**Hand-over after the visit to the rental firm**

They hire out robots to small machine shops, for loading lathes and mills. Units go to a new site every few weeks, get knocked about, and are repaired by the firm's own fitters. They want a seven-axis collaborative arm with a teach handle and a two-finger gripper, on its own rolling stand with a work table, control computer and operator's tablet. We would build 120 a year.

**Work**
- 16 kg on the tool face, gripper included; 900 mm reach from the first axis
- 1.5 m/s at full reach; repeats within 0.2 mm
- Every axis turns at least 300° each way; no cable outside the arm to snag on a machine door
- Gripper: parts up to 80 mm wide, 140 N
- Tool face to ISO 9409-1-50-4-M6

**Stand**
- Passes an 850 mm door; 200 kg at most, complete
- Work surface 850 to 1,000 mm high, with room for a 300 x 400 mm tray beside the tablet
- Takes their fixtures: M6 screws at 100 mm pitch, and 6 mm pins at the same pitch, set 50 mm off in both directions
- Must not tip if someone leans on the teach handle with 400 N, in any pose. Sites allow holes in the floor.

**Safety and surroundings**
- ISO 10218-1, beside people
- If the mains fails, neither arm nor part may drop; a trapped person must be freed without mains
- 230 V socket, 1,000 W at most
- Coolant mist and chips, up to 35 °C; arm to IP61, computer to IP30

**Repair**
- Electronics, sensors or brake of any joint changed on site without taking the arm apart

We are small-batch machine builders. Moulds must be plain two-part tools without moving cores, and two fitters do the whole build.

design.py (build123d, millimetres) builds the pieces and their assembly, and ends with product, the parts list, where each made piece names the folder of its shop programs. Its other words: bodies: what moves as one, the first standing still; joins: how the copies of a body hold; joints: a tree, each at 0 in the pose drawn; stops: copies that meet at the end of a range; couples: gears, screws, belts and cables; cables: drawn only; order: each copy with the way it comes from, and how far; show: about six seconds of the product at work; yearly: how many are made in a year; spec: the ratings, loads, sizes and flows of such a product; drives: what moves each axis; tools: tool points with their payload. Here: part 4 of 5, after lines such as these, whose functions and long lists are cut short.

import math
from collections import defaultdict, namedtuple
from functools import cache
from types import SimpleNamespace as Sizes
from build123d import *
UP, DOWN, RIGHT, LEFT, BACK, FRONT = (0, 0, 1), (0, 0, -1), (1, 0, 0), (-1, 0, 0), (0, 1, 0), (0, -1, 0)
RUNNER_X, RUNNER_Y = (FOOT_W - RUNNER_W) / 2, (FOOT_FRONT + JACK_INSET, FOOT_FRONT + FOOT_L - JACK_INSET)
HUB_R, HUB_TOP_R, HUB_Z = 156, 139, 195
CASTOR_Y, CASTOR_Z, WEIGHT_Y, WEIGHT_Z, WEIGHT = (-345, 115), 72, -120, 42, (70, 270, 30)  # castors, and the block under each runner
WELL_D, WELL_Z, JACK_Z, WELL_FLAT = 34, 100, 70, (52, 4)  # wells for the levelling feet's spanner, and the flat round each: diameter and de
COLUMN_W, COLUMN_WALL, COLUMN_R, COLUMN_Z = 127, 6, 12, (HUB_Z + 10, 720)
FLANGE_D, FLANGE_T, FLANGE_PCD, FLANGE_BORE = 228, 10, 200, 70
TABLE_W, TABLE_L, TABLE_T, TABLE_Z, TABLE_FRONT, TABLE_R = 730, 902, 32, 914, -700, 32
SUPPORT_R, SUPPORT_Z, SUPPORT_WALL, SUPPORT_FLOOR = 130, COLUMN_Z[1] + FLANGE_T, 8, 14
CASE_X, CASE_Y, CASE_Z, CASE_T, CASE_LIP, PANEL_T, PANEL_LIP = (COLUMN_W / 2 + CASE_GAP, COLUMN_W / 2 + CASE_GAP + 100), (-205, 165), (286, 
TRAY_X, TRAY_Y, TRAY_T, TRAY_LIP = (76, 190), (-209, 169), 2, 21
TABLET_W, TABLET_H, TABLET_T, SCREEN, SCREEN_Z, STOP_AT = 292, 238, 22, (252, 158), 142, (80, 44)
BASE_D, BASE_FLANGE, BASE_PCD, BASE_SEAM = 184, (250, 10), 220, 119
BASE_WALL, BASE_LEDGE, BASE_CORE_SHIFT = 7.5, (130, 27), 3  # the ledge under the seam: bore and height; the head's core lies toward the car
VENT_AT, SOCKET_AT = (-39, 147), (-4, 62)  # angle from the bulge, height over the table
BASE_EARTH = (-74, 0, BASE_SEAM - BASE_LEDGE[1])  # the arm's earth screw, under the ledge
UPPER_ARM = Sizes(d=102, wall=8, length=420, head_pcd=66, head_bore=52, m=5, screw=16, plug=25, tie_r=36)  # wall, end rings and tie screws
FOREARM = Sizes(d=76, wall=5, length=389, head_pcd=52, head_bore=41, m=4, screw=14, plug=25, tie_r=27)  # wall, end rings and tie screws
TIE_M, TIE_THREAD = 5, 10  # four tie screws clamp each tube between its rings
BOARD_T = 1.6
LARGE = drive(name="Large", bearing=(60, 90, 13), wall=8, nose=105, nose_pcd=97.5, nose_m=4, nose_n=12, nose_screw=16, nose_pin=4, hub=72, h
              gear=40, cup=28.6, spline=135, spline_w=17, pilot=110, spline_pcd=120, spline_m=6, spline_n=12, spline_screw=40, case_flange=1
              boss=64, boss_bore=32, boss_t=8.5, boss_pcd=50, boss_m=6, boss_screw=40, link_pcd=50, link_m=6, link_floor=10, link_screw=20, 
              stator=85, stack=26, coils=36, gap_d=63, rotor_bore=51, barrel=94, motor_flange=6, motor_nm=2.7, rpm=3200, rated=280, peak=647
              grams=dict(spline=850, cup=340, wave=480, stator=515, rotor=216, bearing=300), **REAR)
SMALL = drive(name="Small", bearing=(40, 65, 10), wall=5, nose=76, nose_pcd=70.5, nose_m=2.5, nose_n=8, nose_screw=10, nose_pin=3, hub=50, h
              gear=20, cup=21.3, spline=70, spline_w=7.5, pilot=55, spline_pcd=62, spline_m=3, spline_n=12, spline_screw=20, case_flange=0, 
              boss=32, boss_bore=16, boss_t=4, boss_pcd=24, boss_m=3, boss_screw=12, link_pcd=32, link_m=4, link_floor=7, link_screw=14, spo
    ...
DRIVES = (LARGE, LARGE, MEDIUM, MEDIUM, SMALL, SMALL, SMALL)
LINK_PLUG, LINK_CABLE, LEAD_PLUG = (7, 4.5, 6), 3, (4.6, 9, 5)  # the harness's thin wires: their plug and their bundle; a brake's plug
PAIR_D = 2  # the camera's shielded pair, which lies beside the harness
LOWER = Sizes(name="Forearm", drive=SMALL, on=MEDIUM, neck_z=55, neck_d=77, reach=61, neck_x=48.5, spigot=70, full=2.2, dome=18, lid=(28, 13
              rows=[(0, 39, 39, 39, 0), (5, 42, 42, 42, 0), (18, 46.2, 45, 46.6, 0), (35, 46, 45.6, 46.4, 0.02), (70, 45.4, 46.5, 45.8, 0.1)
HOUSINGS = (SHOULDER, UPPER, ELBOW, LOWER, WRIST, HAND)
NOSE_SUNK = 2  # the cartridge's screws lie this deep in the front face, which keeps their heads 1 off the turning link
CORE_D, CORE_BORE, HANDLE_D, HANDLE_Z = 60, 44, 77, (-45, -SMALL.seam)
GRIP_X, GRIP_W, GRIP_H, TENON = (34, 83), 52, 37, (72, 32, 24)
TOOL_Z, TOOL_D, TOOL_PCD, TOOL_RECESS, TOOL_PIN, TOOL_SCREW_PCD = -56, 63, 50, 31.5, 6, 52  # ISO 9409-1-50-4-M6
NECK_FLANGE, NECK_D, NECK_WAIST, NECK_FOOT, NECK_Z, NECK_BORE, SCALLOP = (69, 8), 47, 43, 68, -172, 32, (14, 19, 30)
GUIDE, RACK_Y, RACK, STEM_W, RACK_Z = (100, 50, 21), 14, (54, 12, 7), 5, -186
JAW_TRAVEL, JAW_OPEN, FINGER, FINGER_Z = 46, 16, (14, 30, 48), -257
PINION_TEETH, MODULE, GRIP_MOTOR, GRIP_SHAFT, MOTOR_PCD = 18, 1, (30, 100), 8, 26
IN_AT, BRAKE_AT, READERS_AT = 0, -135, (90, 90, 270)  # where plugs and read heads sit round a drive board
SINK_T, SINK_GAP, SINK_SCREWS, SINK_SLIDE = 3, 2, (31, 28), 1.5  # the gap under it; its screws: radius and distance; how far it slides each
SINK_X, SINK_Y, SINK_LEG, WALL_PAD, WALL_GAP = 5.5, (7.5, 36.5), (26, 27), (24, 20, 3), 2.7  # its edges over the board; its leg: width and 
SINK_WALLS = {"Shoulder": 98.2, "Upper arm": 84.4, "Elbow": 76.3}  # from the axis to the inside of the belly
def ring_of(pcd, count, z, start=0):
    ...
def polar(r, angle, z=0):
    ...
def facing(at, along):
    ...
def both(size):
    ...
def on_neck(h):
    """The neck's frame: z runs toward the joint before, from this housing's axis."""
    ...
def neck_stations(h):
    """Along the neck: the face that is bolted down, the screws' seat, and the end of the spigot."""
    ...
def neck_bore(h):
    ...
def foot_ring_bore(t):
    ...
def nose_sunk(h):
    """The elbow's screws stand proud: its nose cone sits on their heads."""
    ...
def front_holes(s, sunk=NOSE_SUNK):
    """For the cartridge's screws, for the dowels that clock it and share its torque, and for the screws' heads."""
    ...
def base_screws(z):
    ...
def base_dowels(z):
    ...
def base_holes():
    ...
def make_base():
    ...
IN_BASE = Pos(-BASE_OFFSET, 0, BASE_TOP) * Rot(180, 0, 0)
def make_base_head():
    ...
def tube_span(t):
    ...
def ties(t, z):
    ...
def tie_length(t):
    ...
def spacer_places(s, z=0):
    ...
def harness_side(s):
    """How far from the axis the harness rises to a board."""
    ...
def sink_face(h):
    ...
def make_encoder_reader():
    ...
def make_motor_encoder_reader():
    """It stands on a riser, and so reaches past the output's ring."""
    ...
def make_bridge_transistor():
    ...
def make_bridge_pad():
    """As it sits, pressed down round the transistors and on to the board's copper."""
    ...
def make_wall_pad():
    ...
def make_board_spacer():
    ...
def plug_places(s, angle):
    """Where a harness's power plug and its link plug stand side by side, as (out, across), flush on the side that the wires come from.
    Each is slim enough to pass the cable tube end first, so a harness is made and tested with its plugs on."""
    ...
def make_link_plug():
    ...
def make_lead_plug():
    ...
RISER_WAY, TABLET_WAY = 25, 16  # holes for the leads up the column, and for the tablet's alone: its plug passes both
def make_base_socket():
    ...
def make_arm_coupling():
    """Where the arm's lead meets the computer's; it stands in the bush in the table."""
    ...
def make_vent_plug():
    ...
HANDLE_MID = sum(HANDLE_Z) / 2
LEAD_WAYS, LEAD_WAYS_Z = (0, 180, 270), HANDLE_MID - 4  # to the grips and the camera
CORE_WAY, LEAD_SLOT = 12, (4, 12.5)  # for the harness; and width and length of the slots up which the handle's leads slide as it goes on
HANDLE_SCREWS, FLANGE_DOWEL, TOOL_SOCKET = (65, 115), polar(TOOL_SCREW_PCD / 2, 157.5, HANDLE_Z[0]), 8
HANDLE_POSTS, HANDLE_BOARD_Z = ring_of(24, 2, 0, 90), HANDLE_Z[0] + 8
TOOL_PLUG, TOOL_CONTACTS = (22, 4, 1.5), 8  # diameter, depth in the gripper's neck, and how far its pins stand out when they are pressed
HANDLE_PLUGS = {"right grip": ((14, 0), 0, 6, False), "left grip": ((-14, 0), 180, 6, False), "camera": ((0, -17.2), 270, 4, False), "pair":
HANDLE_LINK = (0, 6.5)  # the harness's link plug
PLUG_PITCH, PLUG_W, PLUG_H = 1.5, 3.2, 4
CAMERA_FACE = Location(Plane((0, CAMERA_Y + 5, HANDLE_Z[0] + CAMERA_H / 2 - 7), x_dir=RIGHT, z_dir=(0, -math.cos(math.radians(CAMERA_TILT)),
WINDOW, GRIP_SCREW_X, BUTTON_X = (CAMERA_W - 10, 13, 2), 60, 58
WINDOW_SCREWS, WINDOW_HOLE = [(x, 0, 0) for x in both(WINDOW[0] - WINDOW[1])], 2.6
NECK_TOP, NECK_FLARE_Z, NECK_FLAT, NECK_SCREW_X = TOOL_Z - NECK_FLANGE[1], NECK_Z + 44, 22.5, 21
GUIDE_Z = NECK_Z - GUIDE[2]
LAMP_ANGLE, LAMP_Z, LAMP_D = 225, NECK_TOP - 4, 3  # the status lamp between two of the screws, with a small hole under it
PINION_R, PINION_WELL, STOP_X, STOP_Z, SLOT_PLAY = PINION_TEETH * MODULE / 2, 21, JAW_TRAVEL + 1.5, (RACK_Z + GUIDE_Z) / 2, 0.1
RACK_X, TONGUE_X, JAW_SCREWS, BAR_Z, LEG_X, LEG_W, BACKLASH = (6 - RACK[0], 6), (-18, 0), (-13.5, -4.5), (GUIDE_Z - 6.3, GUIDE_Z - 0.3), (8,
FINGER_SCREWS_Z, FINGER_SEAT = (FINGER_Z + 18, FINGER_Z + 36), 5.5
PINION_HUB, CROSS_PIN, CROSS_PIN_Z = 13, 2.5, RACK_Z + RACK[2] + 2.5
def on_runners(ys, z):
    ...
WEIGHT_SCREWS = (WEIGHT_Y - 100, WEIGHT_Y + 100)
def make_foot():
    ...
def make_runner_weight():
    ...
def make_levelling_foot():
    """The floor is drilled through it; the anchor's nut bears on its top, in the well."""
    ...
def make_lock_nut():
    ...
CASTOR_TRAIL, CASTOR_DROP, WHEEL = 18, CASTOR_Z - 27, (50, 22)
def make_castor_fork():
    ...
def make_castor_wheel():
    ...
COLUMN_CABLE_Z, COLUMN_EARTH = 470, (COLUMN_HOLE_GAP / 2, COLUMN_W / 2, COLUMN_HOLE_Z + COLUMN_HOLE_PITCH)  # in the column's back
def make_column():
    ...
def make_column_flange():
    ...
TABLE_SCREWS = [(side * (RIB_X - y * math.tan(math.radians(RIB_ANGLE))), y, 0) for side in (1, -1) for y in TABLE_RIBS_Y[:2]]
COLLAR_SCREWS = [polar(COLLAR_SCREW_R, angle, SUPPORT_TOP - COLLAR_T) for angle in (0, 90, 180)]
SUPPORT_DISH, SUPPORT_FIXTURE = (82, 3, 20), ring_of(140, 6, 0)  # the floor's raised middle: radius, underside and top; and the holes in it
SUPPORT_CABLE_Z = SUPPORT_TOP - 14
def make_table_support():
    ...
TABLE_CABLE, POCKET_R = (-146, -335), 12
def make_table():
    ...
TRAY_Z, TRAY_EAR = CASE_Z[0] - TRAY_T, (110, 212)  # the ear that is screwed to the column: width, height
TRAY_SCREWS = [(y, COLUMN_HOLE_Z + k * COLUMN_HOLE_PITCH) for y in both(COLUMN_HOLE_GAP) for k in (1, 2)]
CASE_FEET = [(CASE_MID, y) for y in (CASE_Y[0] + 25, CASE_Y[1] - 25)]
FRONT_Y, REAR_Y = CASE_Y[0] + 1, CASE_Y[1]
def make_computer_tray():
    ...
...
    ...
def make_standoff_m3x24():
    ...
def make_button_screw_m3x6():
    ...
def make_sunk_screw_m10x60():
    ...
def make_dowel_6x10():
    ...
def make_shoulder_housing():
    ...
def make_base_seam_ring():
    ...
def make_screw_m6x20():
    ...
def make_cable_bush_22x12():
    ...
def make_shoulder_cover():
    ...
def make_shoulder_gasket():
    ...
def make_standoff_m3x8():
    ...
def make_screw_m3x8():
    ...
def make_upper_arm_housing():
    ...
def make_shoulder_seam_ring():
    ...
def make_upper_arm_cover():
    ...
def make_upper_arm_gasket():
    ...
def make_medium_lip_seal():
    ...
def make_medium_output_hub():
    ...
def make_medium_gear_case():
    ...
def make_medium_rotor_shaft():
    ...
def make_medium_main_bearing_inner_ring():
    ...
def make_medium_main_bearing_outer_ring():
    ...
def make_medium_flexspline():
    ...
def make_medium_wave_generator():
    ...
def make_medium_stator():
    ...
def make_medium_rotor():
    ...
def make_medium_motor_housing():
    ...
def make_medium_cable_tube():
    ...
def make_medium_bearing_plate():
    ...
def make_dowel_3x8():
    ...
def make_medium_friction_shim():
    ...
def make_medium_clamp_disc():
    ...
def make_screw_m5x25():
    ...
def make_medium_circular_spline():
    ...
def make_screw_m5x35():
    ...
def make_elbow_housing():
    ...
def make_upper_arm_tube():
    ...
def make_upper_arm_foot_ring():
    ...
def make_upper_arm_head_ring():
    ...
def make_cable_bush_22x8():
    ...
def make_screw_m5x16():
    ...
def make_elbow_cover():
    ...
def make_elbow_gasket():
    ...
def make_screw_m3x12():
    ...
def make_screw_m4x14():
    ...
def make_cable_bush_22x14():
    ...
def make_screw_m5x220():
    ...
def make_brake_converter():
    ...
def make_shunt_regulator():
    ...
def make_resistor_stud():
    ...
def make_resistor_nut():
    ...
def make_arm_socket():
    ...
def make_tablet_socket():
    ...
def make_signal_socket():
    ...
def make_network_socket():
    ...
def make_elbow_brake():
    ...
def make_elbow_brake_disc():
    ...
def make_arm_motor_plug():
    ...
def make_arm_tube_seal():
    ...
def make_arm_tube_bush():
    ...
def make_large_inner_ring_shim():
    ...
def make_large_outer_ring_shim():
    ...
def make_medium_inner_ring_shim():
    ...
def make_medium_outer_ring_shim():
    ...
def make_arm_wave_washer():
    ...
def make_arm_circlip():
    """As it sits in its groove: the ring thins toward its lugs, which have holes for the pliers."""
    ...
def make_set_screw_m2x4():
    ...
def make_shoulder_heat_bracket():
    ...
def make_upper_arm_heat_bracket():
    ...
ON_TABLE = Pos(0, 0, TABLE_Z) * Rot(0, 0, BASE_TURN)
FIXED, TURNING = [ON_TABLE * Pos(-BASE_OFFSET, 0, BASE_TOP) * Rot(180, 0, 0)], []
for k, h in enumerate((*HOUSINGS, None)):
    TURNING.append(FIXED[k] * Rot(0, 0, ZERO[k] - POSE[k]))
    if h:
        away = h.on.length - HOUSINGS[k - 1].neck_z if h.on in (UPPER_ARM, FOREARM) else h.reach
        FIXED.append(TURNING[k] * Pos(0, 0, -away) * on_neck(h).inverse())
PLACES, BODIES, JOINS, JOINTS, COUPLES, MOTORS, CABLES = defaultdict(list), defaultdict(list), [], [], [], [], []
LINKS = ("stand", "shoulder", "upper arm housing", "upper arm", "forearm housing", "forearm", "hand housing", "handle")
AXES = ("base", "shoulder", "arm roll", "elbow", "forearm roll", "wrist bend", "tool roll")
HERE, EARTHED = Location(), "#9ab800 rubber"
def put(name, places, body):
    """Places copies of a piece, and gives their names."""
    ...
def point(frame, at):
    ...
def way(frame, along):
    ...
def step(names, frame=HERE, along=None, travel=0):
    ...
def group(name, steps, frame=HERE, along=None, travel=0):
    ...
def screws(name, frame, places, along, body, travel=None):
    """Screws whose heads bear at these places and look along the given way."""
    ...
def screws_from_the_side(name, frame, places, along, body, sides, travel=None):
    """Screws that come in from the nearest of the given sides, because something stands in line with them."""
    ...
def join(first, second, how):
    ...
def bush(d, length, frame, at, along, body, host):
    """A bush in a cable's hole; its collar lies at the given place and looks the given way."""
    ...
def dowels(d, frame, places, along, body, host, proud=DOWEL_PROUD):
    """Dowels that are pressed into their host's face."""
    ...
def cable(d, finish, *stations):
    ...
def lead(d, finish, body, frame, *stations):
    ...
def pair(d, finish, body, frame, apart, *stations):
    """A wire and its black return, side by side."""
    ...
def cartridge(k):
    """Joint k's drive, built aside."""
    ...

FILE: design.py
def fit_cartridge(k):
    """The cartridge slides in from the back; its seal and screws go in from the front."""
    s, case, held, sunk = DRIVES[k], FIXED[k], LINKS[k], nose_sunk(HOUSINGS[k - 1]) if k else NOSE_SUNK
    seal = put(f"{s.name} lip seal", case * Pos(0, 0, 0.3), held)
    join(seal, [(f"{HOUSINGS[k - 1].name} housing" if k else "Base head") + "-1"], "press")
    steps, bolts = [*group(f"{AXES[k]} cartridge", cartridge(k), case, UP, 260), step(seal, case, DOWN, 20)], (f"Screw M{s.nose_m}x{s.nose_screw - sunk}", case, [(x, y, sunk) for x, y, _ in front_holes(s)[0].at], DOWN, held)
    return steps + (screws_from_the_side(*bolts, (BACK, FRONT), s.nose_screw + 0.5) if k == 6 else [screws(*bolts)])


def heat_path(h, case, body, pcb):
    """The bracket is pushed along its slots until its pad is squeezed on the wall, and is then screwed down on the bridge's pad."""
    top = case * Pos(0, 0, h.drive.z_board + BOARD_T)
    flat = top * Pos(0, 0, SINK_GAP)
    pad, bracket, wall = put("Bridge pad", top, body), put(f"{h.name} heat bracket", flat, body), put("Wall pad", flat * Pos(sink_face(h), 0, SINK_LEG[1]), body)
    join(pad, [pcb], "glue")
    join(wall, bracket, "glue")
    build, fit = group(f"{h.name} heat sink", [step(bracket), step(wall, case, RIGHT, 5)])
    return [step(pad, case, UP, 60), build, {**fit, "path": [way(case, (-SINK_SLIDE, 0, 0)), way(case, (0, 0, 60))]}, screws("Button screw M3x6", flat, spacer_places(h.drive, SINK_T), UP, body)]


def hub_screws(k, travel=None):
    s = DRIVES[k]
    return screws(f"Screw M{s.link_m}x{s.link_screw}", TURNING[k], ring_of(s.link_pcd, 8, -s.hub_out - s.link_floor, 22.5), DOWN, LINKS[k + 1], travel)


def link(k):
    """The link that joint k turns, with the next joint in it. Board, encoders and brake are serviced under the cover; for a gear, the arm is stripped from the tool end."""
    h, out, body, case = HOUSINGS[k], TURNING[k], LINKS[k + 1], FIXED[k + 1]
    outward, steps = out * Rot(180, 0, 0), []
    shell = put(f"{h.name} housing", case, body)
    if h.on in (UPPER_ARM, FOREARM):
        t, (_, start, end), neck = h.on, tube_span(h.on), case * on_neck(h)
        name = "Upper arm" if t is UPPER_ARM else "Forearm"
        tube, foot, head = put(f"{name} tube", outward * Pos(0, 0, start), body), put(f"{name} foot ring", outward, body), put(f"{name} head ring", outward * Pos(0, 0, end), body)
        pin = dowels(4, neck, [(t.head_pcd / 2, 0, h.reach)], DOWN, body, head)
        join(foot + head, tube, "glue")
        liner = bush(foot_ring_bore(t), DRIVES[k].link_floor, out, (0, 0, -DRIVES[k].hub_out - DRIVES[k].link_floor), DOWN, body, foot[0])
        tied = screws(f"Screw M{TIE_M}x{tie_length(t)}", outward, ties(t, end), UP, body)
        steps += [*group(f"{name} link", [step(foot), liner, step(tube, out, DOWN, 40), step(head, out, DOWN, 40), tied], out, DOWN, 20), hub_screws(k, end), pin, step(shell, out, DOWN, 20),
                  screws(f"Screw M{t.m}x{t.screw}", neck, ring_of(t.head_pcd, 8, neck_stations(h)[1], 22.5), DOWN, body)]
    else:
        ring = put({"Shoulder": "Base", "Upper arm": "Shoulder", "Forearm": "Elbow", "Hand": "Wrist"}[h.name] + " seam ring", outward, body)
        join(ring, shell, "glue")
        if h is LOWER:
            steps.append(step(put("Elbow nose", FIXED[k] * Rot(180, 0, 0), LINKS[k]), out, DOWN, 15))
        steps += [*group(f"{h.name} shell", [step(shell), step(ring, out, UP, 20)], out, DOWN, 25), hub_screws(k)]
    face, seat, end = neck_stations(h)
    steps.append(bush(neck_bore(h), round((end if h.on in (UPPER_ARM, FOREARM) else face) - seat + 2), case * on_neck(h), (0, 0, seat - 2), DOWN, body, shell[0]))
    s, lid, strip = h.drive, put(f"{h.name} cover", case, body), put(f"{h.name} gasket", case, body)
    join(strip, lid, "glue")
    steps += fit_cartridge(k + 1)
    if h.name in SINK_WALLS:
        steps += heat_path(h, case, body, f"Arm drive board-{k + 2}")
    return [*steps, *group(f"{h.name} lid", [step(lid), step(strip, case, DOWN, 160)], case, UP, 160),
            screws(f"Screw M{s.post_m}x8", case, [(0, y, s.z_post + 3) for y in both(2 * s.post_r)], UP, body, 60)]


def arm_coupling():
    b = LINKS[0]
    holder, coupling = bush(24, 6, HERE, (0, 0, TABLE_Z), UP, b, "Table-1"), put("Arm coupling", Pos(0, 0, TABLE_Z), b)
    join(coupling, holder["put"], "press")
    return [holder, step(coupling, HERE, UP, 40)]


def stand():
    b = LINKS[0]
    foot, column = put("Foot", HERE, b), put("Column", HERE, b)
    flanges = put("Column flange", [Pos(0, 0, HUB_Z), Pos(0, 0, SUPPORT_Z) * Rot(180, 0, 0)], b)
    join(flanges, column, "weld")  # fillet welds
    castors = []
    for at in on_runners(CASTOR_Y, CASTOR_Z):
        fork, wheel = put("Castor fork", Pos(*at), b), put("Castor wheel", Pos(*at) * Pos(0, CASTOR_TRAIL, -CASTOR_DROP) * Rot(0, 90, 0), b)
        castors.append(step(fork + wheel, HERE, DOWN, 110))
    return [
        *group("rolling foot", [
            step(foot),
            *castors,
            step(put("Runner weight", [Pos(*at) for at in on_runners([WEIGHT_Y], WEIGHT_Z)], b), HERE, DOWN, 80),
            screws("Screw M10x35", HERE, on_runners(WEIGHT_SCREWS, WEIGHT_Z - WEIGHT[2] + 11), DOWN, b, 80),
            step(put("Levelling foot", [Pos(*at) for at in on_runners(RUNNER_Y, 0)], b), HERE, DOWN, 120),
            step(put("Lock nut", [Pos(*at) for at in on_runners(RUNNER_Y, WELL_Z)], b), HERE, UP, 30)]),
        *group("column", [step(column), step(flanges[:1], HERE, DOWN, 20), step(flanges[1:], HERE, UP, 20)], HERE, UP, 30),
        *screws_from_the_side("Sunk screw M8x20", HERE, ring_of(FLANGE_PCD, 8, COLUMN_Z[0], 22.5), UP, b, (RIGHT, LEFT)),
        bush(RISER_WAY, 6, HERE, (0, COLUMN_W / 2, COLUMN_CABLE_Z), BACK, b, column[0]),
        step(put("Lock washer M6", facing(COLUMN_EARTH, BACK), b), HERE, BACK, 10),
        screws("Button screw M6x8", facing(COLUMN_EARTH, BACK), [(0, 0, 1.6)], UP, b),
        step(put("Table support", HERE, b), HERE, UP, 30),
        bush(RISER_WAY, 6, HERE, (0, 0, SUPPORT_Z + SUPPORT_DISH[2]), UP, b, "Table support-1"),
        bush(TABLET_WAY, 8, HERE, (0, -SUPPORT_R, SUPPORT_CABLE_Z), FRONT, b, "Table support-1"),
        *screws_from_the_side("Sunk screw M8x20", HERE, ring_of(FLANGE_PCD, 8, COLUMN_Z[1], 22.5), DOWN, b, (RIGHT, LEFT)),
        step(put("Computer tray", HERE, b), HERE, RIGHT, 60),
        screws("Button screw M6x8", HERE, [(COLUMN_W / 2 + TRAY_T, y, z) for y, z in TRAY_SCREWS], RIGHT, b),
        screws("Keyhole post", HERE, [(COLUMN_W / 2, y, z) for y, z in CASE_POSTS], RIGHT, b, 10),
        *computer(),
        step(put("Table", HERE, b), HERE, UP, 40),
        *arm_coupling(),
        bush(TABLET_WAY, 8, HERE, (*TABLE_CABLE, TABLE_Z), UP, b, "Table-1"),
        screws("Screw M8x35", HERE, [(x, y, TABLE_Z - 10) for x, y, _ in TABLE_SCREWS], UP, b, 50),
        screws("Screw M8x20", HERE, COLLAR_SCREWS, DOWN, b),
    ]


AT_INLET = Location(Plane((FAN_X, REAR_Y, INLET_Z), x_dir=LEFT, z_dir=BACK))

def computer():
    b, face = LINKS[0], Location(Plane.XZ.offset(-FRONT_Y))
    front, rear = put("Front panel", HERE, b), put("Rear panel", HERE, b)
    grille, button = put("Grille", face, b), put("Power button", face * Pos(*POWER_AT), b)
    mesh = put("Grille mesh", Location(Plane.XZ.offset(-FRONT_Y - PANEL_T - MESH_T)), b)
    inlet, rocker = put("Mains inlet", AT_INLET, b), put("Mains switch", AT_INLET, "mains switch")
    join(grille + button + mesh, front, "glue")
    join(inlet, rear, "snap")
    on_ear = facing((lid_stud()[0], REAR_Y, lid_stud()[1]), BACK)
    lid, stud = put("Computer lid", HERE, b), put("Earth stud", on_ear, b)
    join(stud, lid, "press")
    units = [s for name in UNITS for s in (step(put(name, HERE, b), HERE, FRONT if sum(UNITS[name][0]) < 0 else BACK, 340), screws("Button screw M4x6", HERE, [(CASE_X[0], y, z) for y, z in UNIT_SCREWS[name]], LEFT, b))]
    in_panel = [(name, at, "Socket nut") for name, at in SOCKETS.items()] + [("Release button", RELEASE_AT, "Stop button nut")]
    sockets = [s for name, (x, z), ring in in_panel for s in (step(put(name, facing((x, REAR_Y, z), BACK), b), HERE, BACK, 20), step(put(ring, facing((x, REAR_Y - PANEL_T, z), FRONT), b), HERE, FRONT, 25))]
    case, on_floor = put("Computer case", HERE, b), [Pos(x, y, CASE_Z[0]) for x, y in RESISTOR_STUDS]
    studs, on_feet = put("Resistor stud", on_floor, b), CASE_T + SHIELD_T + RESISTOR_FOOT[1]
    caps = put("Keyhole cap", [Pos(CASE_X[0] + CASE_T, y, z) for y, z in CASE_POSTS], b)
    join(studs, case, "press")
    join(caps, case, "glue")
    build, _ = group("computer", [
        step(case),
        step(studs, HERE, DOWN, 15),
        step(caps, HERE, RIGHT, 20),
        step(put("Resistor shield", Pos(RESISTOR_AT[0], RESISTOR_AT[1], CASE_Z[0] + CASE_T), b), HERE, UP, 20),
        step(put("Braking resistor", Pos(*RESISTOR_AT), b), HERE, UP, 20),
        *(step(put(name, [at * Pos(0, 0, z) for at in on_floor], b), HERE, UP, 15) for name, z in (("Lock washer", on_feet), ("Resistor nut", on_feet + 0.9))),
        *units,
        *earth_stud((CASE_X[0], *EARTH_STUD), RIGHT, CASE_T),
        *group("computer back", [
            step(rear),
            *sockets,
            step(put("Fan", HERE, b), HERE, FRONT, 30),
            screws("Tapping screw 5.5x13", HERE, [(x, REAR_Y, z) for x, z in FAN_SCREWS], BACK, b),
            step(inlet + rocker, HERE, BACK, 40),
            *earth_stud((BOND_STUD[0], REAR_Y - PANEL_T, BOND_STUD[1]), BACK, PANEL_T),
            *earth_stud((FAN_X, REAR_Y, PANEL_EARTH_Z), FRONT, PANEL_T)], HERE, BACK, 40),
        *group("computer front", [step(front), step(grille + button, HERE, FRONT, 15), step(mesh, HERE, BACK, 15)], HERE, FRONT, 30),
        screws("Tapping screw 4.2x9.5", HERE, [(CASE_X[0], y, z) for y, z in PANEL_SCREWS], LEFT, b),
        *group("earthed lid", [step(lid), step(stud, HERE, FRONT, 15), *earth_nut(on_ear, CASE_T)], HERE, BACK, 400),
        screws("Tapping screw 4.2x9.5", HERE, [(x, REAR_Y + CASE_T, z) for x, z in lid_screws()], BACK, b)])
    return [build, {"put": ["@computer"], "path": [[0, 0, POST_DROP], [3.8, 0, 0], [0, 0, 30]]}, screws("Tapping screw 4.2x9.5", HERE, [(x, y, TRAY_Z) for x, y in CASE_FEET], DOWN, b)]


def earth_nut(frame, t):
    return [step(put(name, frame * Pos(0, 0, z), LINKS[0]), frame, UP, 15) for name, z in (("Lock washer", t), ("Earth nut", t + 0.9))]


def earth_stud(at, along, t):
    """A screw through bare metal, with a lock washer and a nut."""
    frame = facing(at, along)
    return [screws("Button screw M4x12", frame, [(0, 0, 0)], DOWN, LINKS[0]), *earth_nut(frame, t)]


def base():
    b = LINKS[0]
    vent = put("Vent plug", ON_TABLE * facing(polar(BASE_D / 2, *VENT_AT), polar(1, VENT_AT[0])), b)
    head, drum = put("Base head", ON_TABLE, b), put("Base", ON_TABLE, b)
    ledge = ON_TABLE * facing(BASE_EARTH, DOWN)
    earth = [step(put("Lock washer", ledge, b), ledge, UP, 100), screws("Screw M4x8", ledge, [(0, 0, 0.9)], UP, b, 100)]
    return [*group("arm base", [
        step(head),
        step(vent, ON_TABLE, polar(1, VENT_AT[0]), 15),
        *fit_cartridge(0),
        *group("base drum", [step(drum), dowels(4, ON_TABLE, base_dowels(BASE_SEAM), UP, b, drum), *earth], HERE, DOWN, 110),
        screws("Screw M6x40", ON_TABLE, base_screws(BASE_SEAM - BASE_LEDGE[1]), DOWN, b),
        step(put("Base socket", ON_TABLE * facing(polar(BASE_D / 2, *SOCKET_AT), polar(1, SOCKET_AT[0])), b), ON_TABLE, polar(1, SOCKET_AT[0]), 15)], HERE, UP, 30),
        screws("Sunk screw M10x60", ON_TABLE, base_holes()[0].at, UP, b)]


def handle():
    b, out = LINKS[7], TURNING[6]
    sides = [out, out * Rot(0, 0, 180)]
    steps = [step(put("Handle core", out, b), out, DOWN, 20), hub_screws(6, 50), bush(CORE_WAY, SMALL.link_floor, out, (0, 0, -SMALL.hub_out - SMALL.link_floor), DOWN, b, "Handle core-1")]
    body, grips = put("Handle", out, b), put("Grip", sides, b)
    camera, window = put("Camera", out * CAMERA_FACE * Pos(0, 0, -14), b), put("Camera window", out * CAMERA_FACE * Pos(0, 0, -WINDOW[2]), b)
    join(camera + window, body, "glue")
    parts = [step(body), step(camera, out * CAMERA_FACE, UP, 20), step(window, out * CAMERA_FACE, UP, 10), screws("Tapping screw 2.2x6.5", out * CAMERA_FACE, WINDOW_SCREWS, UP, b)]
    for side, grip in zip(sides, grips):
        buttons = put("Teach button", [side * Location(Plane((BUTTON_X, y * GRIP_W / 2, HANDLE_MID), x_dir=RIGHT, z_dir=(0, y, 0))) for y in (1, -1)], b)
        buttons += put("End button", side * Location(Plane((GRIP_X[1], 0, HANDLE_MID), x_dir=BACK, z_dir=RIGHT)), b)
        join(buttons, [grip], "glue")
        parts += [*group(f"{grip} with buttons", [step([grip]), step(buttons[:1], side, BACK, 9), step(buttons[1:2], side, FRONT, 9), step(buttons[2:], side, RIGHT, 9)], side, RIGHT, 60),
                  screws("Tapping screw 2.9x13", side, [(GRIP_SCREW_X, 9, HANDLE_MID - TENON[2] / 2 - 3)], DOWN, b, 20)]
    steps += [*group("handle", parts, out, DOWN, 45), *(screws("Screw M4x10", out, [polar(CORE_D / 2 + 4, a, HANDLE_MID)], polar(1, a), b, 20) for a in HANDLE_SCREWS)]
    steps += [bush(8, 8, out, polar(CORE_BORE / 2 - 0.6, a, LEAD_WAYS_Z), polar(-1, a), b, "Handle core-1") for a in LEAD_WAYS]
    pcb, top = put("Handle board", out * Pos(0, 0, HANDLE_BOARD_Z), b), HANDLE_BOARD_Z + BOARD_T
    plugs = put("Link plug", out * Pos(*HANDLE_LINK, top) * Rot(0, 0, 180), b)
    plugs += [put(f"Signal plug {poles}", out * Pos(*at, HANDLE_BOARD_Z - PLUG_H if under else top) * Rot(0, 0, turn), b)[0] for at, turn, poles, under in HANDLE_PLUGS.values()]
    join(plugs, pcb, "solder")
    return [*steps, dowels(4, out, [FLANGE_DOWEL], DOWN, b, ["Handle core-1"]), *group("tool flange", [
        step(put("Tool flange", out, b)),
        step(put("Tool socket", out * facing((0, 0, TOOL_Z + 6), DOWN), b), out, DOWN, 15),
        screws("Standoff M2.5x6", out, [(x, y, HANDLE_Z[0] + 2) for x, y, _ in HANDLE_POSTS], UP, b),
        *group("handle board", [step(pcb), step(plugs[:-1], out, UP, 10), step(plugs[-1:], out, DOWN, 10)], out, UP, 15),
        screws("Screw M2.5x6", out, [(x, y, top) for x, y, _ in HANDLE_POSTS], UP, b)], out, DOWN, 30),
        screws("Screw M4x14", out, ring_of(TOOL_SCREW_PCD, 4, TOOL_Z + 4.5, 22.5), DOWN, b, 20)]


def gripper():
    b, out, spins = LINKS[7], TURNING[6], "gripper shaft"
    guide, motor, shaft = put("Jaw guide", out, b), put("Gripper motor", out * Pos(0, 0, NECK_Z), b), put("Gripper motor shaft", out * Pos(0, 0, NECK_Z), spins)
    pinion, turn = put("Pinion", out, spins), 180 / math.pi / PINION_R
    JOINTS.append({"name": "grip", "type": "hinge", "on": b, "moves": spins, "at": point(out, (0, 0, RACK_Z)), "axis": way(out, UP), "range": [-JAW_OPEN * turn, (JAW_TRAVEL - JAW_OPEN) * turn]})
    MOTORS.append({"joint": "grip", "by": motor + shaft, "rated": 4, "peak": 4.5, "speed": 300, "brake": True})
    steps, fingers, pins = [step(guide)], [], []
    for jaw, side in (("right jaw", out), ("left jaw", out * Rot(0, 0, 180))):
        at = side * Pos(JAW_OPEN, 0, 0)
        rack, finger, pad, pin = put("Rack", at, jaw), put("Finger", at, jaw), put("Finger pad", at, jaw), put("Spring pin 3x20", side * facing((STOP_X, 0.5 - GUIDE[1] / 2, STOP_Z), BACK), b)
        steps += [step(rack, side, RIGHT, 90),
                  *group(jaw, [step(put("Jaw carrier", at, jaw)), step(finger, side, LEFT, 15), screws("Screw M4x8", at, [(FINGER_SEAT, 0, z) for z in FINGER_SCREWS_Z], LEFT, jaw, 16), step(pad, side, LEFT, 5)], out, DOWN, 20),
                  screws("Screw M3x20", at, [(x, -RACK_Y, BAR_Z[0]) for x in JAW_SCREWS], DOWN, jaw), step(pin, side, FRONT, 22)]
        join(pin, guide, "press")
        join(pad, finger, "glue")
        JOINTS.append({"name": jaw, "type": "slide", "on": b, "moves": jaw, "at": point(side, (0, -RACK_Y, RACK_Z)), "axis": way(side, RIGHT), "range": [-JAW_OPEN, JAW_TRAVEL - JAW_OPEN]})
        COUPLES.append({"follows": jaw, "drive": "grip", "ratio": 1 / turn, "between": rack + pinion})
    cross_pin = put("Spring pin 2.5x12", out * facing((-6, 0, CROSS_PIN_Z), RIGHT), spins)
    join(cross_pin, pinion, "press")
    drive_unit = group("gripper drive", [step(motor + shaft), step(pinion, out, DOWN, 20), step(cross_pin, out, RIGHT, 14)], out, UP, 20)
    neck, contacts, lamp = put("Gripper neck", out, b), put("Tool plug", out * Pos(0, 0, TOOL_Z + 3), b), put("Status lamp", out * facing(polar(NECK_D / 2, LAMP_ANGLE, LAMP_Z), polar(1, LAMP_ANGLE)), b)
    join(contacts, neck, "press")
    join(lamp, neck, "glue")
    head = [*drive_unit, screws("Screw M2.5x20", out, ring_of(MOTOR_PCD, 2, GUIDE_Z + 5), DOWN, b, 28), step(neck, out, UP, 115), screws("Screw M4x25", out, ring_of(2 * NECK_SCREW_X, 2, GUIDE_Z + 5), DOWN, b, 32),
            step(lamp, out, polar(1, LAMP_ANGLE), 10), step(contacts, out, UP, 10), dowels(6, out, [polar(TOOL_PCD / 2, 45, TOOL_Z)], UP, b, neck, TOOL_PIN)]
    racks = [s for s in steps if s.get("put", [""])[0].startswith("Rack")]
    return [*group("gripper", [steps[0], *racks, *head, *(s for s in steps[1:] if s not in racks)], out, DOWN, 20), *screws_from_the_side("Screw M6x16", out, ring_of(TOOL_PCD, 4, NECK_TOP), DOWN, b, (RIGHT, LEFT, BACK, FRONT))]


def tablet():
    b, face, z = LINKS[0], ON_DESK * ON_FACE, -TABLET_T - BACK_T
    back, straps, cheeks = put("Tablet back", face, b), put("Tablet strap", STRAPS, b), put("Tablet cheek", STRAPS, b)
    cushions = put("Tablet cushion", [face * Pos(x, y, -PAD_LIP - PAD[2] - CUSHION) for x, y in PAD_POSTS], b)
    join(cushions, back, "glue")
    inlet = face * facing((*TABLET_CABLE, z), DOWN)
    socket = [step(put("Tablet inlet", inlet, b), inlet, UP, 15), step(put("Stop button nut", face * Pos(*TABLET_CABLE, -TABLET_T), b), face, UP, 15)]
    for cheek, strap in zip(cheeks, straps):
        join([cheek], [strap], "glue")
    return [*group("tablet", [
        step(put("Tablet frame", face, b)),
        step(put("Stop button", face * Pos(*STOP_AT, -0.6), b), face, UP, 25),
        step(put("Stop button nut", face * Pos(*STOP_AT, -PAD_LIP - 3), b), face, DOWN, 25),
        step(put("Tablet", face, b), face, DOWN, 30),
        *group("tablet back", [step(back), step(cushions, face, UP, 10), *socket], face, DOWN, 30),
        *group("tablet props", [step(straps), step(cheeks, STRAPS[0], (-0.8, 0, 0.6), 70)], face, DOWN, 10),
        screws("Tapping screw 2.9x13", face, [(x, y, z - STRAP[1] * (y in SCREWS_Y[:2])) for x in both(2 * SCREW_X) for y in SCREWS_Y], DOWN, b, 60)], HERE, UP, 20),
        screws("Button screw M6x8", HERE, [(x, y, TABLE_Z + STRAP[1]) for x, y, _ in strap_screws()], UP, b),
        step(put("Tablet plug", inlet, b), inlet, UP, 12)]


ORDER = [*stand(), *base(), *(s for k in range(6) for s in link(k)), *handle(), *gripper(), *tablet()]
JOINTS.append({"name": "mains switch", "type": "hinge", "on": LINKS[0], "moves": "mains switch", "at": point(AT_INLET, (0, IEC_SWITCH_Y, IEC_T - 1)), "axis": way(AT_INLET, BACK), "range": [0, 2 * IEC_TILT],
               "holds_by": ["Mains inlet-1", "Mains switch-1"]})


def harness_d(k):
    return min(DRIVES[k].cable, DRIVES[k + 1].cable) if k < 6 else LINK_CABLE


def up_from_the_neck(k, level, y=0):
    """The stations in the housing behind joint k: in through its neck, and up beside the motor until the bend to the given level."""
    h, bend = HOUSINGS[k], 3.1 * harness_d(k)
    side, rise = harness_side(h.drive), min(bend, (level - h.neck_z) / 2 - 0.5)
    return [((side + bend, y, h.neck_z), LEFT), ((side, y, h.neck_z + rise), UP), ((side, y, level - rise), UP)]


def harness(k):
    """From joint k's board, through its cable tube, where it is free to twist, and through the next link to the next board."""
    s, case, out, held, moved = DRIVES[k], FIXED[k], TURNING[k], LINKS[k], LINKS[k + 1]
    d, start, level, aside = harness_d(k), s.plug_r - s.plug[0] / 2, s.z_board + BOARD_T + s.plug[2] * 0.7, 1.9
    stations = [(held, case, polar(start, s.out_at, level), polar(-1, s.out_at)), (held, case, polar(-aside, s.out_at, level - start - aside), DOWN), (held, case, (0, 0, s.z_motor), DOWN), (moved, out, (0, 0, 0), DOWN)]
    if k == 6:
        return cable(d, "black rubber", *stations, (moved, out, (0, 0, -14), DOWN), (moved, out, (*HANDLE_LINK, HANDLE_BOARD_Z + BOARD_T + LINK_PLUG[2]), DOWN))
    then, s = FIXED[k + 1], DRIVES[k + 1]
    level, edge = s.z_board + BOARD_T + s.plug[2] * 0.7, s.plug_r + s.plug[0] / 2
    return cable(d, "black rubber", *stations, *((moved, then, at, along) for at, along in (*up_from_the_neck(k, level), ((edge, 0, level), LEFT))))


def camera_pair():
    """One length from the arm coupling to the handle's board. It is drawn in with the harness, and passes over each drive board without touching it."""
    stations = [(LINKS[0], ON_TABLE, at, along) for at, along in (((4, 2, 16), UP), ((14, 2, 26), RIGHT), ((38, -22, 28), FRONT), ((8, -46, 30), LEFT), ((-22, -24, 36), BACK))]
    clear = LINK_PLUG[2] + PAIR_D
    for k, s in enumerate(DRIVES):
        case, out, held, moved, top, off = FIXED[k], TURNING[k], LINKS[k], LINKS[k + 1], s.z_board + BOARD_T, (harness_d(k) + PAIR_D) / 2
        x, y, _ = polar(off, s.out_at + 90)
        if k:
            aside = -(harness_d(k - 1) + PAIR_D) / 2
            over = [*up_from_the_neck(k - 1, top + clear, aside), ((s.plug_r + s.plug[0] / 2, aside, top + clear), LEFT), ((x + clear, y, top + clear), LEFT)]
            stations += [(held, case, at, along) for at, along in over]
        stations += [(held, case, (x, y, top), DOWN), (held, case, (x, y, s.z_motor), DOWN), (moved, out, (0, -off, 0), DOWN)]
    cable(PAIR_D, "green rubber", *stations, (moved, out, (0, -off, -14), DOWN), (moved, out, (*HANDLE_PLUGS["pair"][0], HANDLE_BOARD_Z + BOARD_T + PLUG_H), DOWN))


def up_the_column(socket, x):
    """From a plug at the computer's back, round into the column, and up into the table's support."""
    (x0, z0), y, z = SOCKETS[socket], REAR_Y + SOCKET_PLUG, COLUMN_CABLE_Z
    return [((x0, y, z0), BACK), ((0.7 * x0, y + 30, 0.75 * z0 + 0.25 * z), (-0.8, 0, math.copysign(0.6, z - z0))), ((x, COLUMN_W / 2 + 40, z), FRONT), ((x, 30, z), FRONT), ((x, 0, z + 30), UP),
            ((x, 0, SUPPORT_Z + SUPPORT_DISH[2] + 10), UP)]


def face_of(name, y, z):
    return (CASE_X[0] + CASE_T + UNITS[name][2], y, z)


def stand_cables():
    b, s, inlet = LINKS[0], LARGE, REAR_Y - IEC_BEHIND - IEC_TAB_L
    behind, (_, (_, relay_top), _) = REAR_Y - SOCKET_BEHIND, UNITS["Safety relay"]
    into = lambda name: ((SOCKETS[name][0], behind, SOCKETS[name][1]), FRONT)
    lead(s.cable, "black rubber", b, HERE, into("Arm socket"), ((160, 112, 400), UP), ((168, 105, 510), UP), (face_of("Safety relay", 105, 535), LEFT))
    for d, name in ((5, "Tablet socket"), (4, "Signal socket")):
        lead(d, "grey rubber", b, HERE, into(name), ((SOCKETS[name][0] - 3, 122, relay_top), DOWN))
    lead(4, "blue rubber", b, HERE, into("Network socket"), ((138, 112, 358), UP), ((135, 80, 388), FRONT), ((135, -35, 400), FRONT), ((138, -60, 418), UP), (face_of("Processor", -60, 432), LEFT))
    x, z = SOCKETS["Arm socket"]
    lead(PAIR_D, "green rubber", b, HERE, ((x - 5, behind, z), FRONT), ((130, 85, 392), FRONT), ((130, -20, 408), FRONT), ((134, -45, 428), UP), (face_of("Processor", -45, 440), LEFT))
    x, z = RELEASE_AT
    lead(3, "orange rubber", b, HERE, ((x, REAR_Y - 14, z), FRONT), ((x, 141, z + 10), UP), ((x, 141, 520), UP), ((x, UNITS["Safety relay"][0][1], 532), FRONT))
    lead(s.cable, "black rubber", b, HERE, *up_the_column("Arm socket", 4), ((0, 0, TABLE_Z - 34), UP))
    board, socket = point(IN_BASE, (*plug_places(s, IN_AT)[0], s.z_board + BOARD_T + s.plug[2])), polar(BASE_D / 2 - 9, *SOCKET_AT)
    lead(s.cable, "black rubber", b, ON_TABLE, ((0, -3, 16), UP), ((22, -3, 38), RIGHT), ((52, -32, 39), FRONT), ((0, -62, 40), LEFT), ((-52, -32, 42), BACK), ((board[0] - 24, board[1], board[2] - 24), RIGHT),
         (board, UP))  # the slack lets the arm stand beside its place while it is coupled
    lead(3, "grey rubber", b, ON_TABLE, ((0, 3, 16), UP), ((40, 8, 52), (0.9, 0, 0.4)), (socket, polar(1, SOCKET_AT[0])))
    face, under = ON_DESK * ON_FACE, Vector(TABLE_CABLE[0], TABLE_CABLE[1] + SUPPORT_R).normalized()
    lead(5, "grey rubber", b, HERE, *up_the_column("Tablet socket", -4), ((0, -20, SUPPORT_CABLE_Z - 40), (0, -0.4, 0.9)), ((0, 30 - SUPPORT_R, SUPPORT_CABLE_Z), FRONT), ((0, -SUPPORT_R - 5, SUPPORT_CABLE_Z), FRONT),
         ((TABLE_CABLE[0] - 22 * under.X, TABLE_CABLE[1] - 22 * under.Y, SUPPORT_CABLE_Z), tuple(under)), ((*TABLE_CABLE, SUPPORT_CABLE_Z + 22), UP), ((*TABLE_CABLE, TABLE_Z + 3), UP),
         (point(ON_DESK, (71, 118, 23)), way(ON_DESK, (-0.88, -0.47, 0))), (point(face, (*TABLET_CABLE, -TABLET_T - BACK_T - TABLET_PLUG[1])), way(face, UP)))
    (x, y), z = TABLET_CABLE, INLET_BEHIND - TABLET_T - BACK_T
    lead(2, "grey rubber", b, face, ((x, y, z), UP), ((x, y + 6.5, z + 6.5), BACK), ((x, SCREEN_Z - PAD[1] / 2, z + 6.5), BACK))
    lead(2, "yellow rubber", b, face, ((STOP_AT[0] - 8, STOP_AT[1], z + 6.5), LEFT), ((x + 10, y, z + 6.5), LEFT), ((x + 3.5, y, z), DOWN))
    for side, finish in ((1, "brown rubber"), (-1, "blue rubber")):
        lead(2, finish, b, HERE, ((FAN_X + 7 * side, inlet, INLET_Z - 15.5), FRONT), ((FAN_X + 6 * side, inlet - 11, INLET_Z - 2.5), UP), ((FAN_X + 4 * side, inlet, INLET_Z + 10.5), BACK))
    lead(6, "brown rubber", b, HERE, ((FAN_X + 4, inlet, INLET_Z + 17.5), FRONT), ((FAN_X + 6, inlet - 36, INLET_Z - 8), DOWN), (face_of("Drive supply", 90, 400), LEFT))
    lead(5, "brown rubber", b, HERE, ((FAN_X - 4, inlet, INLET_Z + 17.5), FRONT), (face_of("Logic supply", 100, 470), LEFT))
    stud = REAR_Y - PANEL_T - 3.2
    lead(2.5, EARTHED, b, HERE, ((FAN_X, inlet, INLET_Z - 11.5), FRONT), ((FAN_X, inlet - 12, INLET_Z - 32), DOWN), ((FAN_X, stud, PANEL_EARTH_Z + 3), BACK))
    lead(2.5, EARTHED, b, HERE, ((FAN_X, stud, PANEL_EARTH_Z - 3), FRONT), ((FAN_X - 22, EARTH_STUD[0], EARTH_STUD[1] + 8), LEFT), ((CASE_X[0] + CASE_T + 3.2, EARTH_STUD[0], EARTH_STUD[1] + 3), LEFT))
    lead(2.5, EARTHED, b, HERE, ((FAN_X, behind, SOCKETS["Arm socket"][1] + 6), FRONT), ((FAN_X + 2, behind - 11, PANEL_EARTH_Z - 13), UP), ((FAN_X + 3, stud, PANEL_EARTH_Z), BACK))
    (x, z), y, column = BOND_STUD, REAR_Y + 3.5, Vector(COLUMN_EARTH)
    lead(2.5, EARTHED, b, HERE, ((x + 3.5, y, z), RIGHT), ((lid_stud()[0] - 3.5, y, lid_stud()[1]), RIGHT))
    lead(2.5, EARTHED, b, HERE, ((x - 3.5, y, z), LEFT), ((78, y, z - 3), LEFT), ((58, y - 20, z - 6), FRONT), (tuple(column + (17, 15, 0)), FRONT), (tuple(column + (5, 2.5, 0)), LEFT))
    lead(2.5, EARTHED, b, ON_TABLE, ((-4, 2, 16), UP), ((-14, 2, 26), LEFT), ((-32, 20, 26), BACK), ((-52, 40, 30), LEFT), ((-70, 22, 48), (0, -0.7, 0.7)), (tuple(Vector(BASE_EARTH) + (0, 0, -4.9)), UP))
    for d, finish, crest, start, end in ((6, "red rubber", 170, ("Drive supply", 70, 405), ("Safety relay", 70, 550)), (4, "blue rubber", 160, ("Logic supply", -10, 455), ("Backup battery", -160, 465)),
                                         (4, "blue rubber", 152, ("Backup battery", -160, 510), ("Processor", -100, 510)), (4, "blue rubber", 172, ("Backup battery", -160, 545), ("Safety relay", 42, 538)),
                                         (4, "grey rubber", 166, ("Processor", -45, 560), ("Safety relay", 42, 560)), (3, "blue rubber", 146, ("Backup battery", -160, 528), ("Brake converter", -15, 530)),
                                         (2.5, "red rubber", 160, ("Brake converter", 10, 528), ("Safety relay", 56, 528)), (2.5, "white rubber", 164, ("Drive supply", 56, 408), ("Safety relay", 58, 545)),
                                         (2.5, "white rubber", 176, ("Backup battery", -160, 558), ("Safety relay", 42, 549))):
        a, z = Vector(face_of(*start)), Vector(face_of(*end))
        lead(d, finish, b, HERE, (tuple(a), RIGHT), ((crest, *tuple((a + z) / 2)[1:]), tuple(Vector(0, *tuple(z - a)[1:]).normalized())), (tuple(z), LEFT))
    (front, back), level = UNITS["Shunt regulator"][0], sum(UNITS["Shunt regulator"][1]) / 2
    end, top = RESISTOR_AT[1] - RESISTOR[1] / 2 - RESISTOR_FOOT[1], RESISTOR_AT[2] + RESISTOR_LIFT + RESISTOR[2]
    from_relay = lambda x, y: (((x, y, relay_top), UP), ((x, y - 17, level), FRONT), ((x, back, level), FRONT))
    to_resistor = lambda x, y, z: (((x, front, level), FRONT), ((x, y, level - 25), DOWN), ((x, y, 420), DOWN), ((RESISTOR_AT[0], y, z + 20), DOWN), ((RESISTOR_AT[0], end, z), BACK))
    pair(3, "red rubber", b, HERE, RIGHT, *from_relay(138, 105))
    lead(2.5, "white rubber", b, HERE, *from_relay(128, 58))
    pair(3, "red rubber", b, HERE, RIGHT, *to_resistor(138, -170, top - 15))
    lead(2.5, "white rubber", b, HERE, *to_resistor(132.5, -177, top - 35))
    pair(1.5, "blue rubber", b, HERE, UP, (face_of("Logic supply", 112, 505), RIGHT), ((FAN_X, REAR_Y - PANEL_T - FAN[1], FAN_Z - 4), BACK))
    pair(1.5, "orange rubber", b, HERE, UP, (face_of("Processor", -110, 440), RIGHT), ((POWER_AT[0], FRONT_Y + 9, POWER_AT[1]), FRONT))

def handle_cables():
    b, out, level, socket = LINKS[7], TURNING[6], LEAD_WAYS_Z + 0.5, TOOL_Z + 6
    top, (x, _), (_, y) = HANDLE_BOARD_Z + BOARD_T + PLUG_H, HANDLE_PLUGS["right grip"][0], HANDLE_PLUGS["camera"][0]
    for side in (out, out * Rot(0, 0, 180)):
        for k in (1, -1):
            pair(0.9, "orange rubber", b, side, BACK, ((x, 1.1 * k, top), UP), ((x + 3, 1.1 * k, level + 1), RIGHT), ((CORE_BORE / 2, 1.1 * k, level), RIGHT), ((BUTTON_X - 7, 1.1 * k, level), RIGHT),
                 ((BUTTON_X, 8 * k, HANDLE_MID - 1.5), (0, k, 0)), ((BUTTON_X, k * (GRIP_W / 2 - 7), HANDLE_MID), (0, k, 0)))
        pair(0.9, "orange rubber", b, side, BACK, ((x - 1, 0, top), UP), ((x + 3, 0, level + 1.8), RIGHT), ((CORE_BORE / 2, 0, level + 1), RIGHT), ((BUTTON_X, 0, level + 1), RIGHT), ((GRIP_X[1] - 7, 0, HANDLE_MID), RIGHT))
    lead(1.6, "grey rubber", b, out, ((0, y, top), UP), ((0, y - 3, level + 0.5), FRONT), ((0, -42, level), FRONT), (point(CAMERA_FACE, (0, 3, -14)), way(CAMERA_FACE, UP)))
    inner, plug_back = HANDLE_PLUGS["gripper"][0][1] + PLUG_W / 2, TOOL_Z + 3 - TOOL_PLUG[1]
    for d, finish, aside in ((1.2, "red rubber", -2.1), (1.2, "black rubber", -0.8), (1.4, "grey rubber", 0.6), (1.4, "blue rubber", 2.1)):
        lead(d, finish, b, out, ((aside, inner, HANDLE_BOARD_Z - PLUG_H / 2), BACK), ((aside, 0, socket + 7), DOWN))
        lead(d, finish, b, out, ((aside, 0, plug_back), DOWN), ((aside, 0, NECK_Z + GRIP_MOTOR[1]), DOWN))
    pair(0.6, "white rubber", b, out, polar(1, LAMP_ANGLE + 90), (polar(3.5, LAMP_ANGLE, plug_back), DOWN), (polar(3.5, LAMP_ANGLE, LAMP_Z + 3), DOWN), (polar(NECK_D / 2 - 7, LAMP_ANGLE, LAMP_Z), polar(1, LAMP_ANGLE)))


for k in range(7):
    harness(k)
camera_pair()
stand_cables()
handle_cables()


def copies(name, piece):
    return [piece.moved(place) for place in PLACES[name]]


if __name__ == "__main__":
    assembly = Compound(children=[
        *copies("Foot", make_foot()),  # Foot
        *copies("Column", make_column()),  # Column
        *copies("Column flange", make_column_flange()),  # Column flange
        *copies("Castor fork", make_castor_fork()),  # Castor fork
        *copies("Castor wheel", make_castor_wheel()),  # Castor wheel
        *copies("Runner weight", make_runner_weight()),  # Runner weight
        *copies("Screw M10x35", make_screw_m10x35()),  # Screw M10x35
        *copies("Levelling foot", make_levelling_foot()),  # Levelling foot
        *copies("Lock nut", make_lock_nut()),  # Lock nut
        *copies("Sunk screw M8x20", make_sunk_screw_m8x20()),  # Sunk screw M8x20
        *copies("Cable bush 24x6", make_cable_bush_24x6()),  # Cable bush 24x6
        *copies("Table support", make_table_support()),  # Table support
        *copies("Cable bush 25x6", make_cable_bush_25x6()),  # Cable bush 25x6
        *copies("Cable bush 16x8", make_cable_bush_16x8()),  # Cable bush 16x8
        *copies("Lock washer M6", make_lock_washer_m6()),  # Lock washer M6
        *copies("Earth stud", make_earth_stud()),  # Earth stud
        *copies("Computer tray", make_computer_tray()),  # Computer tray
        *copies("Button screw M6x8", make_button_screw_m6x8()),  # Button screw M6x8
        *copies("Keyhole post", make_keyhole_post()),  # Keyhole post
        *copies("Keyhole cap", make_keyhole_cap()),  # Keyhole cap
        *copies("Front panel", make_front_panel()),  # Front panel
        *copies("Rear panel", make_rear_panel()),  # Rear panel
        *copies("Grille", make_grille()),  # Grille
        *copies("Grille mesh", make_grille_mesh()),  # Grille mesh
        *copies("Power button", make_power_button()),  # Power button
        *copies("Mains inlet", make_mains_inlet()),  # Mains inlet
        *copies("Mains switch", make_mains_switch()),  # Mains switch
        *copies("Drive supply", make_drive_supply()),  # Drive supply
        *copies("Button screw M4x6", make_button_screw_m4x6()),  # Button screw M4x6
        *copies("Processor", make_processor()),  # Processor
        *copies("Backup battery", make_backup_battery()),  # Backup battery
        *copies("Logic supply", make_logic_supply()),  # Logic supply
        *copies("Brake converter", make_brake_converter()),  # Brake converter
        *copies("Safety relay", make_safety_relay()),  # Safety relay
        *copies("Shunt regulator", make_shunt_regulator()),  # Shunt regulator
        *copies("Braking resistor", make_braking_resistor()),  # Braking resistor
        *copies("Resistor shield", make_resistor_shield()),  # Resistor shield
        *copies("Resistor stud", make_resistor_stud()),  # Resistor stud
        *copies("Resistor nut", make_resistor_nut()),  # Resistor nut
        *copies("Arm socket", make_arm_socket()),  # Arm socket
        *copies("Socket nut", make_socket_nut()),  # Socket nut
        *copies("Tablet socket", make_tablet_socket()),  # Tablet socket
        *copies("Signal socket", make_signal_socket()),  # Signal socket
        *copies("Network socket", make_network_socket()),  # Network socket
        *copies("Release button", make_release_button()),  # Release button
        *copies("Stop button nut", make_stop_button_nut()),  # Stop button nut
        *copies("Computer case", make_computer_case()),  # Computer case
        *copies("Button screw M4x12", make_button_screw_m4x12()),  # Button screw M4x12
        *copies("Lock washer", make_lock_washer()),  # Lock washer
        *copies("Earth nut", make_earth_nut()),  # Earth nut
        *copies("Fan", make_fan()),  # Fan
        *copies("Tapping screw 5.5x13", make_tapping_screw_5_5x13()),  # Tapping screw 5.5x13
        *copies("Tapping screw 4.2x9.5", make_tapping_screw_4_2x9_5()),  # Tapping screw 4.2x9.5
        *copies("Computer lid", make_computer_lid()),  # Computer lid
        *copies("Table", make_table()),  # Table
        *copies("Arm coupling", make_arm_coupling()),  # Arm coupling
        *copies("Screw M8x35", make_screw_m8x35()),  # Screw M8x35
        *copies("Screw M8x20", make_screw_m8x20()),  # Screw M8x20
        *copies("Vent plug", make_vent_plug()),  # Vent plug
        *copies("Base head", make_base_head()),  # Base head
        *copies("Base", make_base()),  # Base
        *copies("Large lip seal", make_large_lip_seal()),  # Large lip seal
        *copies("Large output hub", make_large_output_hub()),  # Large output hub
        *copies("Large gear case", make_large_gear_case()),  # Large gear case
        *copies("Large rotor shaft", make_large_rotor_shaft()),  # Large rotor shaft
        *copies("Large main bearing inner ring", make_large_main_bearing_inner_ring()),  # Large main bearing inner ring
        *copies("Large main bearing outer ring", make_large_main_bearing_outer_ring()),  # Large main bearing outer ring
        *copies("Bearing 6805 inner ring", make_bearing_6805_inner_ring()),  # Bearing 6805 inner ring
        *copies("Bearing 6805 outer ring", make_bearing_6805_outer_ring()),  # Bearing 6805 outer ring
        *copies("Large flexspline", make_large_flexspline()),  # Large flexspline
        *copies("Large wave generator", make_large_wave_generator()),  # Large wave generator
        *copies("Large stator", make_large_stator()),  # Large stator
        *copies("Large rotor", make_large_rotor()),  # Large rotor
        *copies("Large motor housing", make_large_motor_housing()),  # Large motor housing
        *copies("Arm brake disc", make_arm_brake_disc()),  # Arm brake disc
        *copies("Arm brake", make_arm_brake()),  # Arm brake
        *copies("Large cable tube", make_large_cable_tube()),  # Large cable tube
        *copies("Large bearing plate", make_large_bearing_plate()),  # Large bearing plate
        *copies("Arm motor encoder ring", make_arm_motor_encoder_ring()),  # Arm motor encoder ring
        *copies("Arm output encoder ring", make_arm_output_encoder_ring()),  # Arm output encoder ring
        *copies("Arm drive board", make_arm_drive_board()),  # Arm drive board
        *copies("Encoder reader", make_encoder_reader()),  # Encoder reader
        *copies("Motor encoder reader", make_motor_encoder_reader()),  # Motor encoder reader
        *copies("Set screw M2x4", make_set_screw_m2x4()),  # Set screw M2x4
        *copies("Arm wave washer", make_arm_wave_washer()),  # Arm wave washer
        *copies("Arm circlip", make_arm_circlip()),  # Arm circlip
        *copies("Bridge transistor", make_bridge_transistor()),  # Bridge transistor
        *copies("Board spacer", make_board_spacer()),  # Board spacer
        *copies("Arm harness plug", make_arm_harness_plug()),  # Arm harness plug
        *copies("Link plug", make_link_plug()),  # Link plug
        *copies("Arm motor plug", make_arm_motor_plug()),  # Arm motor plug
        *copies("Lead plug", make_lead_plug()),  # Lead plug
        *copies("Arm tube seal", make_arm_tube_seal()),  # Arm tube seal
        *copies("Arm tube bush", make_arm_tube_bush()),  # Arm tube bush
        *copies("Dowel 4x8", make_dowel_4x8()),  # Dowel 4x8
        *copies("Large outer ring shim", make_large_outer_ring_shim()),  # Large outer ring shim
        *copies("Large inner ring shim", make_large_inner_ring_shim()),  # Large inner ring shim
        *copies("Large friction shim", make_large_friction_shim()),  # Large friction shim
        *copies("Large clamp disc", make_large_clamp_disc()),  # Large clamp disc
        *copies("Screw M6x40", make_screw_m6x40()),  # Screw M6x40
        *copies("Large circular spline", make_large_circular_spline()),  # Large circular spline
        *copies("Standoff M3x24", make_standoff_m3x24()),  # Standoff M3x24
        *copies("Button screw M3x6", make_button_screw_m3x6()),  # Button screw M3x6
        *copies("Screw M4x14", make_screw_m4x14()),  # Screw M4x14
        *copies("Base socket", make_base_socket()),  # Base socket
        *copies("Sunk screw M10x60", make_sunk_screw_m10x60()),  # Sunk screw M10x60
        *copies("Dowel 6x10", make_dowel_6x10()),  # Dowel 6x10
        *copies("Shoulder housing", make_shoulder_housing()),  # Shoulder housing
        *copies("Base seam ring", make_base_seam_ring()),  # Base seam ring
        *copies("Screw M6x20", make_screw_m6x20()),  # Screw M6x20
        *copies("Cable bush 22x12", make_cable_bush_22x12()),  # Cable bush 22x12
        *copies("Shoulder cover", make_shoulder_cover()),  # Shoulder cover
        *copies("Shoulder gasket", make_shoulder_gasket()),  # Shoulder gasket
        *copies("Bridge pad", make_bridge_pad()),  # Bridge pad
        *copies("Shoulder heat bracket", make_shoulder_heat_bracket()),  # Shoulder heat bracket
        *copies("Wall pad", make_wall_pad()),  # Wall pad
        *copies("Standoff M3x8", make_standoff_m3x8()),  # Standoff M3x8
        *copies("Screw M3x8", make_screw_m3x8()),  # Screw M3x8
        *copies("Upper arm housing", make_upper_arm_housing()),  # Upper arm housing
        *copies("Shoulder seam ring", make_shoulder_seam_ring()),  # Shoulder seam ring
        *copies("Upper arm cover", make_upper_arm_cover()),  # Upper arm cover
        *copies("Upper arm gasket", make_upper_arm_gasket()),  # Upper arm gasket
        *copies("Upper arm heat bracket", make_upper_arm_heat_bracket()),  # Upper arm heat bracket
        *copies("Medium lip seal", make_medium_lip_seal()),  # Medium lip seal
        *copies("Medium output hub", make_medium_output_hub()),  # Medium output hub
        *copies("Medium gear case", make_medium_gear_case()),  # Medium gear case
        *copies("Medium rotor shaft", make_medium_rotor_shaft()),  # Medium rotor shaft
        *copies("Medium main bearing inner ring", make_medium_main_bearing_inner_ring()),  # Medium main bearing inner ring
        *copies("Medium main bearing outer ring", make_medium_main_bearing_outer_ring()),  # Medium main bearing outer ring
        *copies("Medium flexspline", make_medium_flexspline()),  # Medium flexspline
        *copies("Medium wave generator", make_medium_wave_generator()),  # Medium wave generator
        *copies("Medium stator", make_medium_stator()),  # Medium stator
        *copies("Medium rotor", make_medium_rotor()),  # Medium rotor
        *copies("Medium motor housing", make_medium_motor_housing()),  # Medium motor housing
        *copies("Elbow brake disc", make_elbow_brake_disc()),  # Elbow brake disc
        *copies("Elbow brake", make_elbow_brake()),  # Elbow brake
        *copies("Medium cable tube", make_medium_cable_tube()),  # Medium cable tube
        *copies("Medium bearing plate", make_medium_bearing_plate()),  # Medium bearing plate
        *copies("Dowel 3x8", make_dowel_3x8()),  # Dowel 3x8
        *copies("Medium outer ring shim", make_medium_outer_ring_shim()),  # Medium outer ring shim
        *copies("Medium inner ring shim", make_medium_inner_ring_shim()),  # Medium inner ring shim
        *copies("Medium friction shim", make_medium_friction_shim()),  # Medium friction shim
        *copies("Medium clamp disc", make_medium_clamp_disc()),  # Medium clamp disc
        *copies("Screw M5x25", make_screw_m5x25()),  # Screw M5x25
        *copies("Medium circular spline", make_medium_circular_spline()),  # Medium circular spline
        *copies("Screw M5x35", make_screw_m5x35()),  # Screw M5x35
        *copies("Screw M3x12", make_screw_m3x12()),  # Screw M3x12
        *copies("Elbow housing", make_elbow_housing()),  # Elbow housing
        *copies("Upper arm tube", make_upper_arm_tube()),  # Upper arm tube
        *copies("Upper arm foot ring", make_upper_arm_foot_ring()),  # Upper arm foot ring
        *copies("Upper arm head ring", make_upper_arm_head_ring()),  # Upper arm head ring
        *copies("Cable bush 22x8", make_cable_bush_22x8()),  # Cable bush 22x8
        *copies("Screw M5x220", make_screw_m5x220()),  # Screw M5x220
        *copies("Screw M5x16", make_screw_m5x16()),  # Screw M5x16
        *copies("Cable bush 22x14", make_cable_bush_22x14()),  # Cable bush 22x14
        *copies("Elbow cover", make_elbow_cover()),  # Elbow cover
        *copies("Elbow gasket", make_elbow_gasket()),  # Elbow gasket
